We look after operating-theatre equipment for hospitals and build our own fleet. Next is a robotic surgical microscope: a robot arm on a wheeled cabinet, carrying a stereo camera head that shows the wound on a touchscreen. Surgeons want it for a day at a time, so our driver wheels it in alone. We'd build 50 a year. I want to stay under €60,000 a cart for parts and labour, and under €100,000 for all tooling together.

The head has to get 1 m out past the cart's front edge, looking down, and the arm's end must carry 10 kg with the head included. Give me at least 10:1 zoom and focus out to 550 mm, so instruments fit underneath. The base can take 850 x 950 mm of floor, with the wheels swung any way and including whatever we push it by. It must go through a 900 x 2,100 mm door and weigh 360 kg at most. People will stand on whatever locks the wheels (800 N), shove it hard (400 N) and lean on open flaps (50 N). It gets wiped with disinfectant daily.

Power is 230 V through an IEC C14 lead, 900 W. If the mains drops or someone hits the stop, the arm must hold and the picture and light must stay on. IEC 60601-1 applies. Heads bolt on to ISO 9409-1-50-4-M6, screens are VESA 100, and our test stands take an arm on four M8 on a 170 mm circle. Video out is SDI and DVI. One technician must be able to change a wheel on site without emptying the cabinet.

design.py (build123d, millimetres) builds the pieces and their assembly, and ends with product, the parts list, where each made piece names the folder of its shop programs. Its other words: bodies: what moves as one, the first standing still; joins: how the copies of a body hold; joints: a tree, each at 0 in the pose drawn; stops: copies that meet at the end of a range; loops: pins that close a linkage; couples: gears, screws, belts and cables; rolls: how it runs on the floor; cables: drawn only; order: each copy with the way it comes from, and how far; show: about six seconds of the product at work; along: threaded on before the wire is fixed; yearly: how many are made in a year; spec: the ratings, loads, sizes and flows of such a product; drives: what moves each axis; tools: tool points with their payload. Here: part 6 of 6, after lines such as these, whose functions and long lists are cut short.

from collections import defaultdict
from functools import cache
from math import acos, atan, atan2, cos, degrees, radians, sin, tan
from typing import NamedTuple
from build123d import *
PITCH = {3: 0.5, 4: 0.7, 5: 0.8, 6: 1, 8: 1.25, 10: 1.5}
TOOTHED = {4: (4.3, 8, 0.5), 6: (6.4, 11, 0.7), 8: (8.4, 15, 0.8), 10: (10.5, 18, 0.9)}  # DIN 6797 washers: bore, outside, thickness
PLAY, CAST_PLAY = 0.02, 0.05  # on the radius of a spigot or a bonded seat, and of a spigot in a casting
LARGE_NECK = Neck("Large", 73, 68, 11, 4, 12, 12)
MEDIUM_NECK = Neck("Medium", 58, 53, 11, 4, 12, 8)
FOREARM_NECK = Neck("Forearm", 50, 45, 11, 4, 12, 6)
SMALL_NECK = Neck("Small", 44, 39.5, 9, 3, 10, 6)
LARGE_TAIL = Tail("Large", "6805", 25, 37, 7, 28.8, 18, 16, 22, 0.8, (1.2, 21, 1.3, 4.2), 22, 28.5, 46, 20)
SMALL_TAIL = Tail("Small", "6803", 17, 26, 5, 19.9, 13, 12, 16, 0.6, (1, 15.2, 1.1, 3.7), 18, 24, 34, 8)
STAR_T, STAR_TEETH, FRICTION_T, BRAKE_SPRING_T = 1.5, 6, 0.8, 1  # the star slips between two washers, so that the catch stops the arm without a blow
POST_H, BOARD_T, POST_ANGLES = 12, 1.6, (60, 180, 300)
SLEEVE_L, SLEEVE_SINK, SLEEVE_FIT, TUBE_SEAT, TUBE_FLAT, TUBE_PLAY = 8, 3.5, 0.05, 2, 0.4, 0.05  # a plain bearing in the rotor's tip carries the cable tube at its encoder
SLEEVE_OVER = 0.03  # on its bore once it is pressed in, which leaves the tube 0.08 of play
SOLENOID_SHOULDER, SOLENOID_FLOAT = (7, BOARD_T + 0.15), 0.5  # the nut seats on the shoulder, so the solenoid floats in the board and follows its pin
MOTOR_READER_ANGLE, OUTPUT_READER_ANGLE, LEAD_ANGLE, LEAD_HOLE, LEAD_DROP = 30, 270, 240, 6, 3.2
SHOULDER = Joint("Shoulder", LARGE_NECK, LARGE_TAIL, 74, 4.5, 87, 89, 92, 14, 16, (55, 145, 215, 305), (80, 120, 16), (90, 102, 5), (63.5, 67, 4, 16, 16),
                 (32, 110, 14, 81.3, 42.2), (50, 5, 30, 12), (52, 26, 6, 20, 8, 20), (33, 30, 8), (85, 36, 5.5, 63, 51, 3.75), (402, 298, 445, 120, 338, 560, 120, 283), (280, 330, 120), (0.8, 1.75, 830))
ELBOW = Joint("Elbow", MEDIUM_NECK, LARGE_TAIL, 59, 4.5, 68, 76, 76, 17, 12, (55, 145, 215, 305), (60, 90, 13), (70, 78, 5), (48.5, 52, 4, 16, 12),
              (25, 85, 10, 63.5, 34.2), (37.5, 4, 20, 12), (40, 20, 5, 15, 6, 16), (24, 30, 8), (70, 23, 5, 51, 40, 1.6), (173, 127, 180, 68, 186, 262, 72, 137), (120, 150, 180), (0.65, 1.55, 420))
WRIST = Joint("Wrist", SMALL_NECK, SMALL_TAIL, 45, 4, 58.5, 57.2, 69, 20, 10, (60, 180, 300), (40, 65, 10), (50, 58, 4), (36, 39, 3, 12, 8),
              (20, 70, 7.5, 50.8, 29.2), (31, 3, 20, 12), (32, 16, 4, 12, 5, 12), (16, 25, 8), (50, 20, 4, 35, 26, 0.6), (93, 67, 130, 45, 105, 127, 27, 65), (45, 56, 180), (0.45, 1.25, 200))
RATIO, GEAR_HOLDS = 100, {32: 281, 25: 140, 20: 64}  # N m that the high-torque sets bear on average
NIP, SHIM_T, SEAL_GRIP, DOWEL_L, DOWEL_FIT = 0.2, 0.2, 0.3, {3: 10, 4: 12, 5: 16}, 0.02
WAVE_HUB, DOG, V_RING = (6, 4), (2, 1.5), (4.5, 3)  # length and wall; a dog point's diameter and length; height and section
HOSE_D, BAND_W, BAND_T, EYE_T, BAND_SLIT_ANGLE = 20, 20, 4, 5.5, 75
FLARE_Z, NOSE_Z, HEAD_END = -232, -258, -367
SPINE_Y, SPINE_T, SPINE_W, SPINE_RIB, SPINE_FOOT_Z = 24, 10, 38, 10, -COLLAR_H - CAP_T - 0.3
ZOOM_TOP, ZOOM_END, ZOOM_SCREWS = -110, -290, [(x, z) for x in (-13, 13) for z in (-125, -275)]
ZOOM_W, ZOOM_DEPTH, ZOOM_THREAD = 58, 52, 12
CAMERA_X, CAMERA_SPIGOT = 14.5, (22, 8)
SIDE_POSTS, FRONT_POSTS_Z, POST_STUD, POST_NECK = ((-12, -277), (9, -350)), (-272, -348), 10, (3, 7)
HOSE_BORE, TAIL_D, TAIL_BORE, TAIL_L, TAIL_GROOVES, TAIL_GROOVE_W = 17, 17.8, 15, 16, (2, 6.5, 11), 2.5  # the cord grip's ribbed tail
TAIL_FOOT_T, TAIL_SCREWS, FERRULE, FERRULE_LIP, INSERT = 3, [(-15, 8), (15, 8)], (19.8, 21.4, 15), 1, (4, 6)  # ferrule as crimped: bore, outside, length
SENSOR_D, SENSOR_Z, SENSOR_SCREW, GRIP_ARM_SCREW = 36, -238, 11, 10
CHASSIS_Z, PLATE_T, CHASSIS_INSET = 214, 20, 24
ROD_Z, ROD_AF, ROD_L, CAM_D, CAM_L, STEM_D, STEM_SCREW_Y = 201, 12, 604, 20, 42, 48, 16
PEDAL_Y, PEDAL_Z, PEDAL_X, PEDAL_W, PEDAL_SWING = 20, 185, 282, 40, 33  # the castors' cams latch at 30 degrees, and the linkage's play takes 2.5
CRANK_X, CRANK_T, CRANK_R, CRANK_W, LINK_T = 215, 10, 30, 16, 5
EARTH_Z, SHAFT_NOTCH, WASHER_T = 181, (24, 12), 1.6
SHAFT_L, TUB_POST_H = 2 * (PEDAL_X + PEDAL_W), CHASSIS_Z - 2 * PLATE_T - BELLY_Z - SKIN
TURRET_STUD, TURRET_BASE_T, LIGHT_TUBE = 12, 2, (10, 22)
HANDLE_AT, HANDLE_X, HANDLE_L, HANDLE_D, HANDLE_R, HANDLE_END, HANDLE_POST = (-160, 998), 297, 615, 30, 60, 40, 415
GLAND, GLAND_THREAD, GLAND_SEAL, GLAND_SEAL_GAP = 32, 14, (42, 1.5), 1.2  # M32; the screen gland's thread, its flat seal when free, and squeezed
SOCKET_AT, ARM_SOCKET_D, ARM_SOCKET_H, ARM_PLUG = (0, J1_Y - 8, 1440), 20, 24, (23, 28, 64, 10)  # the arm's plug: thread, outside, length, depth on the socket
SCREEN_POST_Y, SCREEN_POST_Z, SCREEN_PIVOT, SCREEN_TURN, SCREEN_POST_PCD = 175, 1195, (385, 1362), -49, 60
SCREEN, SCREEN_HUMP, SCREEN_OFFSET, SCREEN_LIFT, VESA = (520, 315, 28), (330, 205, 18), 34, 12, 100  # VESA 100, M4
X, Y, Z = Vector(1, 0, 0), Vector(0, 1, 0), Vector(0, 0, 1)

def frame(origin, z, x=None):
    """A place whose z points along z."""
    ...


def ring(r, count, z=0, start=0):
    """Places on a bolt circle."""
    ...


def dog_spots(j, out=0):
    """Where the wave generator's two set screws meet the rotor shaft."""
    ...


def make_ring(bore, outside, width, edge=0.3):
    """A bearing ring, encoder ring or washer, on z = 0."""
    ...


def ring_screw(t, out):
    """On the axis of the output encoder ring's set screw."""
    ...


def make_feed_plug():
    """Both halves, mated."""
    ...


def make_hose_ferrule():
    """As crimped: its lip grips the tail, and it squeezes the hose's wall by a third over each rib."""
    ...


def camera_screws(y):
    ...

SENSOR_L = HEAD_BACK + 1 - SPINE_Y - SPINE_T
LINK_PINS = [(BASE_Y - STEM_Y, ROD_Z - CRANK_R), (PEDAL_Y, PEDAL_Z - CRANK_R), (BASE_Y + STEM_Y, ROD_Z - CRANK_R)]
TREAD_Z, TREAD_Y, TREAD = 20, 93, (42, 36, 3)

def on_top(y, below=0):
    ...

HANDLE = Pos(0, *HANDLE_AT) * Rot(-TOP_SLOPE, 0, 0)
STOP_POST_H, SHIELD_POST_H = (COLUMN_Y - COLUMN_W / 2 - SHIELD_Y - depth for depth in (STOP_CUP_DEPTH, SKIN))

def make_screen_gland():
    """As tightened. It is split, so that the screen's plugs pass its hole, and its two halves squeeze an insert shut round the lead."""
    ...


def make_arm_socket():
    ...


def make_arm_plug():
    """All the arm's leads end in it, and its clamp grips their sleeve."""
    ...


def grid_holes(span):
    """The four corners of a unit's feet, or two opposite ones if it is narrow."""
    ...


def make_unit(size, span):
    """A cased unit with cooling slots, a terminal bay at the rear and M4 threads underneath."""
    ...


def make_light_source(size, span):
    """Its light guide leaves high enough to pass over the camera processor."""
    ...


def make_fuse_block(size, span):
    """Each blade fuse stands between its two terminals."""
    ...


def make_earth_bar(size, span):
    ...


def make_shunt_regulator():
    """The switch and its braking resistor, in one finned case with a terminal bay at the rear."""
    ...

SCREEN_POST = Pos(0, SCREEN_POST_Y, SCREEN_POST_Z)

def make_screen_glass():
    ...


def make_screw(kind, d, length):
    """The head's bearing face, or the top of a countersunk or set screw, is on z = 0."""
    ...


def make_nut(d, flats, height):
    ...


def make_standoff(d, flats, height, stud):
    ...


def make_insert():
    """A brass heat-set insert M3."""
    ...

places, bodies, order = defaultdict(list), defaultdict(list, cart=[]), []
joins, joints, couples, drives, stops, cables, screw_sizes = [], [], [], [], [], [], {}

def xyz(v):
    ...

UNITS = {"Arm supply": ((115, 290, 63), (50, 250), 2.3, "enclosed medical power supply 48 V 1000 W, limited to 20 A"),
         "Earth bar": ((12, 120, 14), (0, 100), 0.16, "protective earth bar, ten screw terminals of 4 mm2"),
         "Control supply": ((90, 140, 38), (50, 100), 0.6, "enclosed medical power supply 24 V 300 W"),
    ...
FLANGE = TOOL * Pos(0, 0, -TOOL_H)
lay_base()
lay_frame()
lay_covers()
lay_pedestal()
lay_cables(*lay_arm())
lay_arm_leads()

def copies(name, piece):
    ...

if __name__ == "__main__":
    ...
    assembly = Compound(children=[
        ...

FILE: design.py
        *copies("Board standoff M3", make_standoff(3, 5, POST_H, 4)),  # Board standoff M3
        *copies("Board standoff M4", make_standoff(4, 7, POST_H, 8)),  # Board standoff M4
        *copies("Tub standoff", make_standoff(6, 10, TUB_POST_H, 10)),  # Tub standoff
        *copies("Stop standoff", make_standoff(4, 7, STOP_POST_H, 8)),  # Stop standoff
        *copies("Shield standoff", make_standoff(4, 7, SHIELD_POST_H, 8)),  # Shield standoff
        *copies("Inrush limiter", make_unit(*UNITS["Inrush limiter"][:2])),  # Inrush limiter
        *copies("Fuse block", make_fuse_block(*UNITS["Fuse block"][:2])),  # Fuse block
        *copies("Arm supply", make_unit(*UNITS["Arm supply"][:2])),  # Arm supply
        *copies("Shunt regulator", make_shunt_regulator()),  # Shunt regulator
        *copies("Control supply", make_unit(*UNITS["Control supply"][:2])),  # Control supply
        *copies("Video supply", make_unit(*UNITS["Video supply"][:2])),  # Video supply
        *copies("Contactor", make_unit(*UNITS["Contactor"][:2])),  # Contactor
        *copies("Arm controller", make_unit(*UNITS["Arm controller"][:2])),  # Arm controller
        *copies("Computer", make_unit(*UNITS["Computer"][:2])),  # Computer
        *copies("Light source", make_light_source(*UNITS["Light source"][:2])),  # Light source
        *copies("Camera processor", make_unit(*UNITS["Camera processor"][:2])),  # Camera processor
        *copies("Touchscreen glass", make_screen_glass()),  # Touchscreen glass
        *copies("Screen gland", make_screen_gland()),  # Screen gland
        *copies("Screen gland nut", make_nut(GLAND, 41, 7)),  # Screen gland nut
        *copies("Screen gland seal", make_ring(GLAND, *GLAND_SEAL, 0)),  # Screen gland seal
        *copies("Hose ferrule", make_hose_ferrule()),  # Hose ferrule
        *copies("Insert M3", make_insert()),  # Insert M3
        *copies("Earth bar", make_earth_bar(*UNITS["Earth bar"][:2])),  # Earth bar
        *copies("Arm socket", make_arm_socket()),  # Arm socket
        *copies("Arm socket nut", make_nut(ARM_SOCKET_D, 24, 4)),  # Arm socket nut
        *copies("Arm plug", make_arm_plug()),  # Arm plug
        *copies("Feed plug", make_feed_plug()),  # Feed plug
        *copies("Wide washer M6", make_ring(6.4, 18, WASHER_T, 0)),  # Wide washer M6
        *copies("Lead bush", make_ring(4.6, LEAD_HOLE - 2 * PLAY, 2.7, 0)),  # Lead bush
        *copies("Toothed washer M4", make_ring(*TOOTHED[4], 0)),  # Toothed washer M4
        *copies("Toothed washer M6", make_ring(*TOOTHED[6], 0)),  # Toothed washer M6
        *copies("Toothed washer M8", make_ring(*TOOTHED[8], 0)),  # Toothed washer M8
        *copies("Toothed washer M10", make_ring(*TOOTHED[10], 0)),  # Toothed washer M10
        *copies("Countersunk screw M3x10", make_screw("ISO10642", 3, 10)),  # Countersunk screw M3x10
        *copies("Countersunk screw M4x12", make_screw("ISO10642", 4, 12)),  # Countersunk screw M4x12
        *copies("Countersunk screw M4x16", make_screw("ISO10642", 4, 16)),  # Countersunk screw M4x16
        *copies("Countersunk screw M5x30", make_screw("ISO10642", 5, 30)),  # Countersunk screw M5x30
        *copies("Countersunk screw M8x35", make_screw("ISO10642", 8, 35)),  # Countersunk screw M8x35
        *copies("Set screw M3x5", make_screw("ISO4026", 3, 5)),  # Set screw M3x5
        *copies("Set screw M4x16", make_screw("ISO4026", 4, 16)),  # Set screw M4x16
        *copies("Set screw M5x6", make_screw("ISO4026", 5, 6)),  # Set screw M5x6
        *copies("Set screw M5x10", make_screw("ISO4026", 5, 10)),  # Set screw M5x10
        *copies("Set screw M6x16", make_screw("ISO4026", 6, 16)),  # Set screw M6x16
        *copies("Cap screw M3x12", make_screw("ISO4762", 3, 12)),  # Cap screw M3x12
        *copies("Cap screw M3x16", make_screw("ISO4762", 3, 16)),  # Cap screw M3x16
        *copies("Cap screw M3x20", make_screw("ISO4762", 3, 20)),  # Cap screw M3x20
        *copies("Cap screw M3x25", make_screw("ISO4762", 3, 25)),  # Cap screw M3x25
        *copies("Cap screw M4x12", make_screw("ISO4762", 4, 12)),  # Cap screw M4x12
        *copies("Cap screw M4x16", make_screw("ISO4762", 4, 16)),  # Cap screw M4x16
        *copies("Cap screw M4x20", make_screw("ISO4762", 4, 20)),  # Cap screw M4x20
        *copies("Cap screw M4x30", make_screw("ISO4762", 4, 30)),  # Cap screw M4x30
        *copies("Cap screw M5x12", make_screw("ISO4762", 5, 12)),  # Cap screw M5x12
        *copies("Cap screw M5x16", make_screw("ISO4762", 5, 16)),  # Cap screw M5x16
        *copies("Cap screw M5x30", make_screw("ISO4762", 5, 30)),  # Cap screw M5x30
        *copies("Cap screw M6x12", make_screw("ISO4762", 6, 12)),  # Cap screw M6x12
        *copies("Cap screw M6x16", make_screw("ISO4762", 6, 16)),  # Cap screw M6x16
        *copies("Cap screw M6x20", make_screw("ISO4762", 6, 20)),  # Cap screw M6x20
        *copies("Cap screw M6x40", make_screw("ISO4762", 6, 40)),  # Cap screw M6x40
        *copies("Cap screw M8x20", make_screw("ISO4762", 8, 20)),  # Cap screw M8x20
        *copies("Cap screw M8x25", make_screw("ISO4762", 8, 25)),  # Cap screw M8x25
        *copies("Cap screw M8x40", make_screw("ISO4762", 8, 40)),  # Cap screw M8x40
        *copies("Cap screw M8x60", make_screw("ISO4762", 8, 60)),  # Cap screw M8x60
        *copies("Cap screw M10x30", make_screw("ISO4762", 10, 30)),  # Cap screw M10x30
        *copies("Cap screw M10x55", make_screw("ISO4762", 10, 55)),  # Cap screw M10x55
        *copies("Cap screw M10x100", make_screw("ISO4762", 10, 100)),  # Cap screw M10x100
        *copies("Button screw M3x6", make_screw("ISO7380", 3, 6)),  # Button screw M3x6
        *copies("Button screw M3x8", make_screw("ISO7380", 3, 8)),  # Button screw M3x8
        *copies("Button screw M3x12", make_screw("ISO7380", 3, 12)),  # Button screw M3x12
        *copies("Button screw M4x8", make_screw("ISO7380", 4, 8)),  # Button screw M4x8
        *copies("Button screw M4x10", make_screw("ISO7380", 4, 10)),  # Button screw M4x10
        *copies("Button screw M4x12", make_screw("ISO7380", 4, 12)),  # Button screw M4x12
        *copies("Button screw M4x20", make_screw("ISO7380", 4, 20)),  # Button screw M4x20
        *copies("Button screw M5x10", make_screw("ISO7380", 5, 10)),  # Button screw M5x10
        *copies("Button screw M5x16", make_screw("ISO7380", 5, 16)),  # Button screw M5x16
        *copies("Button screw M6x12", make_screw("ISO7380", 6, 12)),  # Button screw M6x12
        *copies("Button screw M6x16", make_screw("ISO7380", 6, 16)),  # Button screw M6x16
    ])


# ================================================================ product
def made(name, material, finish, **more):
    return {name: {"folder": name.lower().replace(" ", "_"), "material": material, "finish": finish, **more}}


def bought(name, what, material, finish, grams, **more):
    return {name: {"bought": what, "material": material, "finish": finish, "grams": grams, **more}}


def thread(d, at, length, male=False, pitch=None):
    """A thread that runs from a place into its -z."""
    return {"male": male, "d": d, "pitch": pitch or PITCH[d], "from": xyz(at), "to": xyz(at * Pos(0, 0, -length))}


ALUMINIUM, STRONG_ALUMINIUM, CAST_ALUMINIUM, SHEET_ALUMINIUM, STEEL = "aluminium 6061-T6", "aluminium 7075-T6", "aluminium A356", "aluminium 5052-H32", "mild steel S235"
WHITE, GREY, SILVER, ARM_GREY, SLATE, BLACK, FRAME_GREY = "#e4e4e4 paint", "#b4b4b4 paint", "#b2b3b5 plastic", "#626365 paint", "#585c68 paint", "#2b2b2d paint", "#7d8084 paint"
# Every screw of the arm and of the castors' lock is set with thread locker.
pieces = {name: {"bought": f"{kind} M{d}x{length}"} for name, (kind, d, length) in screw_sizes.items()}

for j in (SHOULDER, ELBOW, WRIST):
    gear = f"strain wave reducer, high-torque cup set {j.gear[0]} with hollow wave generator, {RATIO} to 1, {GEAR_HOLDS[j.gear[0]]} N m on average"
    roller = "crossed roller bearing {} x {} x {}".format(*j.roller)
    motor = f"frameless torque motor {j.motor[0]} x {j.motor[1]}, 48 V, {j.motor[5]} N m"
    pieces |= made(f"{j.name} housing", CAST_ALUMINIUM, ARM_GREY) | made(f"{j.name} lid", "ABS", SILVER) | made(f"{j.name} lid gasket", "foam", "#d8d8d8 rubber")
    pieces |= made(f"{j.name} rotor shaft", "steel C45", "blackened steel") | made(f"{j.name} slide ring", "PTFE", "white plastic")
    pieces |= made(f"{j.name} bearing housing", "steel C45", "blackened steel") | made(f"{j.name} output hub", "steel C45", "blackened steel") | made(f"{j.name} output flange", STRONG_ALUMINIUM, "aluminium")
    pieces |= made(f"{j.name} clamp ring", "steel C45", "blackened steel") | made(f"{j.name} cable tube", "stainless steel 304", "ground steel")
    for part in ("shield", "motor housing"):
        pieces |= made(f"{j.name} {part}", ALUMINIUM, "aluminium")
    for (part, what, material, finish), grams in zip((("roller bearing outer", roller, "bearing steel", "ground steel"), ("roller bearing inner", roller, "bearing steel", "ground steel"),
                                                      ("circular spline", gear, "cast iron", "grey steel"), ("flexspline", gear, "alloy steel", "bright steel"),
                                                      ("wave generator", gear, "bearing steel", "bright steel"), ("stator", motor, "electrical steel", "dark steel"),
                                                      ("windings", motor, "copper wire", "copper"), ("magnet ring", motor, "steel and magnets", "nickel")), j.grams):
        pieces |= bought(f"{j.name} {part}", what, material, finish, grams)
    pieces |= bought(f"{j.name} lip seal", "shaft seal {} x {} x {}".format(*j.seal), "rubber NBR", "black rubber", j.seal[0] // 7)
    pieces |= bought(f"{j.name} shim", f"diamond-coated friction shim for cup set {j.gear[0]}", "steel", "nickel", round(j.boss[0] ** 2 / 1240, 1))
    pieces |= bought(f"{j.name} brake spring", "disc spring {} x {} x {}, free height {}, {} N at {}".format(j.tail.journal + 7, j.tail.tip + 0.4, *j.clutch, BRAKE_SPRING_T), "spring steel", "blackened steel", round(j.tail.tip * j.clutch[0] / 7, 1))
    pieces[f"{j.name} dowel"] = {"bought": f"ISO2338 {j.spline[1]}x{DOWEL_L[j.spline[1]]}"}
    pieces[f"{j.name} wave generator"]["threads"] = [thread(3, Pos(0, 0, -j.shield_z) * at, WAVE_HUB[1]) for at in dog_spots(j, WAVE_HUB[1])]
for t in (LARGE_TAIL, SMALL_TAIL):
    pieces |= made(f"{t.name} brake star", "spring steel", "steel") | made(f"{t.name} friction washer", "phosphor bronze", "bronze") | made(f"{t.name} drive board", "FR4", "green")
    pieces |= {f"{t.name} rotor bearing {side}": {"bought": f"BEARING {t.bearing}"} for side in ("inner", "outer")}
    pieces |= bought(f"{t.name} preload washer", f"wave spring washer for a bore of {t.bearing_od}, free height 1.5", "spring steel", "blackened steel", t.bearing_od / 40)
    pieces |= bought(f"{t.name} circlip", f"retaining ring for a shaft of {t.tip}, {t.clip[0]} thick, to DIN 471", "spring steel", "blackened steel", round(t.tip**2 / 320, 1))
    pieces |= bought(f"{t.name} tube bush", f"flanged nylon bush for a bore of {t.tube - 2}", "PA6", "white plastic", t.tube / 80)
    pieces |= bought(f"{t.name} sleeve bearing", f"dry plain bearing sleeve {t.tube} x {t.shaft_bore} x {SLEEVE_L}, bore {t.tube + SLEEVE_OVER} once pressed in", "PEEK", "black plastic", round((t.shaft_bore**2 - t.tube**2) / 110, 1))
    pieces |= bought(f"{t.name} V-ring", f"V-ring seal for a shaft of {t.tube}", "rubber NBR", "black rubber", t.tube / 20)
    pieces |= bought(f"{t.name} motor encoder ring", f"magnetic encoder ring, bore {t.tip}, incremental", "steel and ferrite", "black plastic", t.journal // 3)
    pieces |= bought(f"{t.name} output encoder ring", f"magnetic encoder ring, bore {t.tube}, absolute 18 bit", "steel and ferrite", "black plastic", t.tube - 4, threads=[thread(3, ring_screw(t, 6), 6)])
for n in (LARGE_NECK, MEDIUM_NECK, FOREARM_NECK, SMALL_NECK):
    pieces |= made(f"{n.name} flat ring", "rubber EPDM", "#5a5b5d rubber")

for names, material, finish in (
        (("Base flange", "Tool flange", "Head adapter", "Collar", "Upper tube", "Forearm tube", "Shoulder tube end", "Elbow tube end", "Forearm tube end", "Wrist tube end", "Stop cup", "Port bezel", "Handle spacer", "Cord grip"), ALUMINIUM, "aluminium"),
        (("Elbow piece",), CAST_ALUMINIUM, ARM_GREY), (("Nose",), CAST_ALUMINIUM, BLACK), (("Spine",), ALUMINIUM, "aluminium"), (("Grip",), ALUMINIUM, BLACK),
        (("Upper band", "Forearm band"), "PETG", "#3a3e44 plastic"), (("Head cap", "Head shell"), "ABS", "#cfcfcf paint"), (("Grip arm",), ALUMINIUM, "#cfcfcf paint"),
        (("Marker post",), "stainless steel 303", "steel"), (("Catch collar",), "alloy steel 42CrMo4", "blackened steel"), (("Cleat", "Hook cleat", "Pocket"), ALUMINIUM, WHITE),
        (("Chassis", "Ballast", "Column", "Column foot", "Arm seat", "Back bracket", "Left frame", "Right frame", "Shelf", "Top deck", "Fan plate"), STEEL, FRAME_GREY),
        (("Left rail", "Right rail", "Flank brace", "Socket plate"), STEEL, FRAME_GREY),
        (("Link", "Hanger", "Lock rod"), STEEL, "zinc steel"), (("Crank", "Pedal crank", "Pedal shaft"), "alloy steel 42CrMo4", "zinc steel"), (("Shaft bush",), "phosphor bronze", "bronze"),
        (("Deck cover", "Mirrored deck cover", "Base tub", "Earth plate"), "ABS", SLATE), (("Pedal", "Handle end", "Handle post"), ALUMINIUM, SLATE), (("Handle rail",), "aluminium 6063-T6", SLATE),
        (("Bumper",), "rubber EPDM", "#6b6d6c rubber"), (("Side seal", "Pedestal seal"), "foam", "#5a5b5d rubber"), (("Release tread",), "rubber EPDM", "#5aa35e rubber"),
        (("Front panel", "Rear panel"), SHEET_ALUMINIUM, WHITE), (("Top cover", "Pedestal left", "Pedestal right"), SHEET_ALUMINIUM, GREY), (("Left panel", "Right panel"), "ABS", WHITE), (("Hatch",), "PETG", WHITE),
        (("Pedestal front",), "ABS", GREY), (("Pedestal cap",), "PETG", GREY), (("Connector bay",), "PETG", "grey plastic"), (("Panel boss",), "ABS", "grey plastic"), (("Safety board",), "FR4", "green")):
    for name in names:
        pieces |= made(name, material, finish)
pieces["Lock tread"] = pieces["Release tread"] | {"finish": "#c4473f rubber"}
pieces["Marker post"]["threads"] = [thread(4, Pos(0, 0, -1.3), POST_STUD - 1.3, True)]

for name, what in (("Thin nut M6", "ISO4035 M6"), ("Nut M3", "ISO4032 M3"), ("Nut M4", "ISO4032 M4"), ("Lock nut M4", "ISO10511 M4"), ("Lock nut M6", "ISO7040 M6"), ("Magnet", "MAGNET 8x3"), ("Hatch pin", "ISO2338 4x20"),
                   *[(f"Dowel {size}", f"ISO2338 {size}") for size in ("3x10", "4x10", "6x10", "6x16", "8x20")], ("Clinch nut M4", "CLINCH M4"), ("Clinch nut M5", "CLINCH M5"), ("Clinch stud", "STUD M4x12"),
                   ("Insert M3", f"INSERT M3x{INSERT[1]}")):
    pieces[name] = {"bought": what}
pieces["White screw"] = {"bought": "ISO7380 M4x8", "finish": WHITE}
pieces["Grey stud"] = {"bought": "STUD M4x12", "finish": GREY}  # flush, and painted over with its flank
for d, size in TOOTHED.items():
    pieces |= bought(f"Toothed washer M{d}", "toothed lock washer DIN 6797, {} x {} x {}".format(*size), "spring steel", "zinc steel", round(d**3 / 750, 1))
for name, d, height, stud in (("Board standoff M3", 3, POST_H, 4), ("Board standoff M4", 4, POST_H, 8), ("Tub standoff", 6, TUB_POST_H, 10), ("Stop standoff", 4, STOP_POST_H, 8), ("Shield standoff", 4, SHIELD_POST_H, 8)):
    pieces |= bought(name, f"hexagon standoff, male and female, M{d} x {height:g}", "brass", "nickel", round(d * d * height / 55, 1), threads=[thread(d, Pos(), stud, True), thread(d, Pos(0, 0, height), 2 * d)])
for name, (size, span, kilograms, what) in UNITS.items():
    pieces |= bought(name, what, "steel", "#40444a paint" if kilograms > 3 else "aluminium", 1000 * kilograms, threads=[thread(4, frame(at, -Z), 8) for at in grid_holes(span)])
pieces["Earth bar"] |= {"material": "brass", "finish": "brass"}

CASTOR, SCREEN_ARM, SOLENOID, OPTICS = "twin-wheel castor 125 with cable guards and a central lock cam that latches at 30 degrees, 150 kg", "monitor arm with two friction swivels, 10 kg", "brake solenoid 12 V 2 W, spring extended, stroke 3, with a shouldered bush", "apochromatic stereo zoom 12.5 to 1 with zoom and focus motors 12 V, working distance to 650"
TURRET, STOP = "light guide turret for four fittings, indexed by a ball detent, M12 with nut", "emergency stop button 22 mm, two normally closed contacts 24 V 2 A, with nut"
BNC, PUSH_PULL, GLAND_UNIT = "BNC socket 75 ohm, panel mount, with nut", "push-pull socket 16 mm, 24 V, with nut", "cable gland M32 x 1.5, cable 11 to 21 mm, with nut"
SPLIT_GLAND, ARM_SOCKET = "split cable gland M32 x 1.5 for a lead of 9 with its plugs on, IP66, with nut", "circular connector M23, keyed, 4 x 30 A and 4 x 9 A, panel socket with nut"
for entry in (
        bought("Brake solenoid", SOLENOID, "steel", "black plastic", 7, threads=[thread(6, Pos(0, 0, -SOLENOID_SHOULDER[1]), 5.4 - SOLENOID_SHOULDER[1], True)]), bought("Brake catch", SOLENOID, "steel", "steel", 2),
        bought("Dog point screw", "set screw with dog point ISO 4028 M3 x 5", "steel", "blackened steel", 0.2, threads=[thread(3, Pos(), 5 - DOG[1], True)]),
        bought("Diamond pin", "diamond locating pin 8 m6 x 20, ground", "steel", "ground steel", 6.5),
        bought("Read head", "magnetic encoder read head 3.3 V, surface mount", "epoxy", "black plastic", 0.3),
        bought("Zoom optics", OPTICS, "aluminium and glass", BLACK, 1900,
               threads=[thread(4, frame((x, SPINE_Y, z), Y), ZOOM_THREAD) for x, z in ZOOM_SCREWS] + [thread(4, at, ZOOM_DEPTH - SPINE_Y - CAMERA_SPIGOT[0] / 2) for at in camera_screws(SPINE_Y - ZOOM_DEPTH)]),
        bought("Lens motor", OPTICS, "steel", "steel", 55), bought("Window", "optical window 46 x 2, coated", "glass", "clear", 8),
        bought("Camera", "camera head 4K 12 V 3 W, with a focusing spigot 22", "aluminium", "blue plastic", 80),
        bought("Illuminator", "fibre light guide end with spot lens 12", "aluminium and glass", "chrome", 20),
        bought("Force sensor", "six-axis force sensor 36 with a cable way, 200 N, 24 V 1 W, RS-485", "aluminium", "aluminium", 70, threads=[thread(5, Pos(s * GRIP_ARM_SCREW, 0, SENSOR_L), 10) for s in (-1, 1)]),
        bought("Grip button", "sealed push button 10 mm in a ribbed silicone body, 24 V 0.1 A", "silicone", "black rubber", 3),
        bought("Hose ferrule", f"crimp ferrule for a hose of {HOSE_D} x {HOSE_BORE}, grey anodised", "aluminium", "#6a6b6e paint", 2.3),
        bought("Castor stem", CASTOR, "steel", "#666a76 plastic", 700, threads=[thread(8, Pos(0, s * STEM_SCREW_Y, CHASSIS_Z), 18) for s in (-1, 1)]), bought("Castor cam", CASTOR, "steel", "steel", 70),
        bought("Castor fork", CASTOR, "PA6", "#666a76 plastic", 700), bought("Castor cap", CASTOR, "PA6", "#b0b2b6 plastic", 2), bought("Castor wheels", CASTOR, "PA6 and polyurethane", "#8b8e96 plastic", 560),
        bought("Shoulder screw", "shoulder screw 8 x 6, M6", "steel", "blackened steel", 10, threads=[thread(6, Pos(), 9, True)]),
        bought("Earth stud", "equipotential stud DIN 42801, M6", "brass", "nickel", 12, threads=[thread(6, Pos(), 14, True)]),
        bought("Transformer", "toroidal medical isolation transformer 230 V 2000 VA, potted", "steel and copper", "black plastic", 17000),
        bought("Battery", "battery backup unit 230 V 1600 VA, sealed lead cells, with charger, fuse, remote off and signal port", "steel and lead", "#40444a paint", 14500),
        bought("Shunt regulator", "shunt regulator 48 V, switching at 54 V, with its braking resistor 1.5 ohm and thermal switch: 1900 W for 5 s, 200 W steady", "aluminium", "aluminium", 1400),
        bought("Fan", "fan 120 x 25, 24 V 4 W", "PBT", "black plastic", 170),
        bought("Mains inlet", "IEC 60320 C14 inlet with medical filter, 250 V 10 A, snap-in", "PA6", "black plastic", 60), bought("Breaker", "two-pole rocker circuit breaker 250 V 10 A, snap-in", "PA6", "black plastic", 30),
        bought("SDI socket", BNC, "brass", "nickel", 10, threads=[thread(10, Pos(), 16, True, 0.75)]), bought("SDI nut", BNC, "brass", "nickel", 1.4, threads=[thread(10, Pos(0, 0, 2.5), 2.5, pitch=0.75)]),
        bought("Pedal socket", PUSH_PULL, "brass", "nickel", 22, threads=[thread(16, Pos(), 16, True, 1)]), bought("Pedal socket nut", PUSH_PULL, "brass", "nickel", 2.8, threads=[thread(16, Pos(0, 0, 3), 3, pitch=1)]),
        bought("DVI socket", "DVI socket with jack screws, snap-in", "PA6", "white plastic", 12),
        bought("Light turret", TURRET, "stainless steel", "chrome", 115), bought("Turret base", TURRET, "brass", "chrome", 50, threads=[thread(TURRET_STUD, Pos(), 12, True, 1)]),
        bought("Turret nut", TURRET, "brass", "nickel", 7, threads=[thread(TURRET_STUD, Pos(0, 0, 6), 6, pitch=1)]),
        bought("Power switch", "three-pole rocker switch 250 V 10 A, snap-in", "PA6", "black plastic", 25),
        bought("Stop button", STOP, "PA6", "#c0282e plastic", 55, threads=[thread(22, Pos(), 16, True, 1.5)]), bought("Stop nut", STOP, "PA6", "black plastic", 3, threads=[thread(22, Pos(0, 0, 6), 6, pitch=1.5)]),
        bought("Wide washer M6", "wide washer 6.4 x 18 x 1.6", "steel", "zinc steel", 2.8),
        bought("Lead bush", "cable bush 4.6 in 6 x 2.7", "silicone", "black rubber", 0.1),
        bought("Pocket spacer", "spacer sleeve 4.5 x 10 x 14", "aluminium", "aluminium", 2.5), bought("Hose grommet", "slit rubber grommet 20 in 24, for sheet 2", "rubber EPDM", "#6a6b6e rubber", 3),
        bought("Arm socket", ARM_SOCKET, "brass", "nickel", 50, threads=[thread(ARM_SOCKET_D, Pos(), 12, True, 1.5), thread(ARM_PLUG[0], Pos(0, 0, ARM_SOCKET_H), ARM_PLUG[3] + 3, True, 1)]),
        bought("Arm socket nut", ARM_SOCKET, "brass", "nickel", 6, threads=[thread(ARM_SOCKET_D, Pos(0, 0, 4), 4, pitch=1.5)]),
        bought("Arm plug", "circular connector M23, keyed, 4 x 30 A and 4 x 9 A, cable plug with clamp", "brass", "nickel", 115, threads=[thread(ARM_PLUG[0], Pos(0, 0, ARM_PLUG[3]), ARM_PLUG[3], pitch=1)]),
        bought("Feed plug", "insulated in-line plug and socket, one pole, latching, 60 V 15 A", "PA6", "white plastic", 1.2),
        bought("Gland", GLAND_UNIT, "PA6", "grey plastic", 32, threads=[thread(GLAND, Pos(), 10, True, 1.5)]), bought("Gland nut", GLAND_UNIT, "PA6", "grey plastic", 5.5, threads=[thread(GLAND, Pos(0, 0, 7), 7, pitch=1.5)]),
        bought("Screen gland", SPLIT_GLAND, "PA6", "grey plastic", 30, threads=[thread(GLAND, Pos(), GLAND_THREAD, True, 1.5)]),
        bought("Screen gland nut", SPLIT_GLAND, "PA6", "grey plastic", 5.5, threads=[thread(GLAND, Pos(0, 0, 7), 7, pitch=1.5)]),
        bought("Screen gland seal", "flat sealing washer {} x {} x {}".format(GLAND, *GLAND_SEAL), "rubber EPDM", "#6a6b6e rubber", 1),
        bought("Screen post", SCREEN_ARM, "aluminium", BLACK, 380, threads=[thread(6, SCREEN_POST.inverse() * on_top(SCREEN_POST_Y) * at * Rot(180, 0, 0), 9) for at in ring(SCREEN_POST_PCD / 2, 4, 0, 45)]),
        bought("Screen arm", SCREEN_ARM, "aluminium", BLACK, 800), bought("Screen head", SCREEN_ARM, "aluminium", BLACK, 90), bought("Screen plate", "tilt plate VESA 100 for a monitor arm", "steel", BLACK, 115),
        bought("Touchscreen", "medical touchscreen 21.5 inch, 12 V 30 W, VESA 100", "ABS and glass", "#dcdcdc plastic", 5500, threads=[thread(4, at * Rot(180, 0, 0), 10) for at in GridLocations(VESA, VESA, 2, 2)]),
        bought("Touchscreen glass", "medical touchscreen 21.5 inch, 12 V 30 W, VESA 100", "glass", "#141517 plastic", 400)):
    pieces |= entry

product = {
    "name": "Robotic surgical microscope on a cart",
    "yearly": 50,
    "pieces": pieces,
    "bodies": dict(bodies),
    "joins": joins,
    "joints": joints,
    "stops": stops,
    "loops": [{"between": ["lock link", body], "at": [CRANK_X, *LINK_PINS[k]], "axis": xyz(X)} for k, body in ((0, "front lock rod"), (2, "rear lock rod"))],
    "couples": couples,
    "drives": drives,
    "tools": [{"on": "Nose-1", "at": xyz(FLANGE * Pos(0, 0, HEAD_END)), "payload_kg": 5.5}],  # what the head leaves of the arm's 10 kg
    "rolls": {"along": [0, 1, 0], "wheels": [[f"wheel {k}", f"Castor wheels-{k}"] for k in (1, 2, 3, 4)]},
    # Mains 230 V 10 A: inlet with filter, breaker, inrush limiter, isolation transformer, battery unit, power switch, then three supplies.
    #   The switch's third pole stops the battery unit's inverter; the unit's signal lead tells the computer of a mains failure.
    # Earth (green): inlet to the chassis; from there to the equipotential stud, to a stud on each metal cover and to the earth bar; frames, column, handle and arm by toothed washers.
    #   From the bar: inrush limiter, the three supplies, battery unit, the transformer's screen, and a stud on each shelf.
    # 48 V 20 A: arm supply, both contactors in series, fuse block. The shunt regulator, behind the contactors, takes what the motors feed back:
    #   1790 W with all six axes braking at peak torque from top speed, and less than 750 J in the longest descent, against its 1900 W for 5 s.
    #   Fuse 20 A (red): base, shoulder and elbow, from board to board. Fuse 7.5 A (violet): past these, by a plug under each lid, to the three wrists. Black is their return.
    #   All the arm's leads part at the M23 plug under its seat, and again at each joint; their plugs pass the cable tubes.
    #   Fuse 1 A (orange), the permit line: through an auxiliary contact of each contactor to every drive board, which makes its 12 V from this line alone.
    #   Each board drives its motor (brown, blue and white leads) and, from that 12 V, its gate drivers and its brake solenoid (yellow leads), and carries both read heads.
    #   The grey pair is the RS-485 bus from the arm controller. A black lead joins the controller's bus common to the arm supply's 0 V, at this one point.
    # 24 V 12 A, by the fuse block: arm controller 10 A, safety board with the contactor coils 2 A, three fans 1 A.
    #   The controller feeds and reads both pedal sockets and, by the head's control cable in the hose, force sensor, trigger and grip buttons; it switches the four light sources.
    #   It releases a brake only while a pedal or the trigger is held.
    # 12 V 25 A, by the fuse block: computer with touchscreen 15 A, camera processor 5 A, which feeds both cameras and lens motors through the hose.
    # Stop button: two normally closed channels (yellow cable) to the safety board, each of which drops one contactor. That cuts the permit line too,
    #   so the bridges switch off and the brakes fall in, whatever the motors feed back and the firmware does.
    #   Each contactor's mirror contact has a two-core lead (grey) to a safety input of the arm controller, which releases no brake after a stop unless both have closed.
    "cables": cables,
    "order": order,
    "show": [{"move": {"pedal": -PEDAL_SWING, "screen swivel": 25, "screen tilt": 10}, "seconds": 0.7},
             {"move": {"base": 35, "shoulder": 14, "elbow": -12, "wrist 1": -2, "wrist 3": -35}, "seconds": 1.5},
             {"move": {"base": 10, "shoulder": 4, "elbow": 14, "wrist 1": -50, "wrist 2": 28, "wrist 3": 0}, "seconds": 1.4},
             {"move": {"base": -35, "shoulder": 12, "elbow": -18, "wrist 1": 25, "wrist 2": -32, "wrist 3": 50}, "seconds": 1.8},
             {"move": {"base": 0, "shoulder": 0, "elbow": 0, "wrist 1": 0, "wrist 2": 0, "wrist 3": 0}, "seconds": 1.3}],
    "spec": {"grams": 320000, "volts": 230, "watts": 900, "mates": [["Screen plate-1", "VESA 100"], ["Tool flange-1", "PCD 50"], ["Base flange-1", "PCD 170"]],
             "loads": [{"on": "Pedal-2", "newtons": 800, "way": [0, 0, -1], "at": [PEDAL_X + PEDAL_W / 2, PEDAL_Y + TREAD_Y, PEDAL_Z + TREAD_Z]}, {"joint": "hatch", "newtons": 50},
                       {"on": "Handle rail-1", "newtons": 400, "way": [0, -1, 0], "at": xyz(HANDLE * Pos(0, HANDLE_L))}]},
}
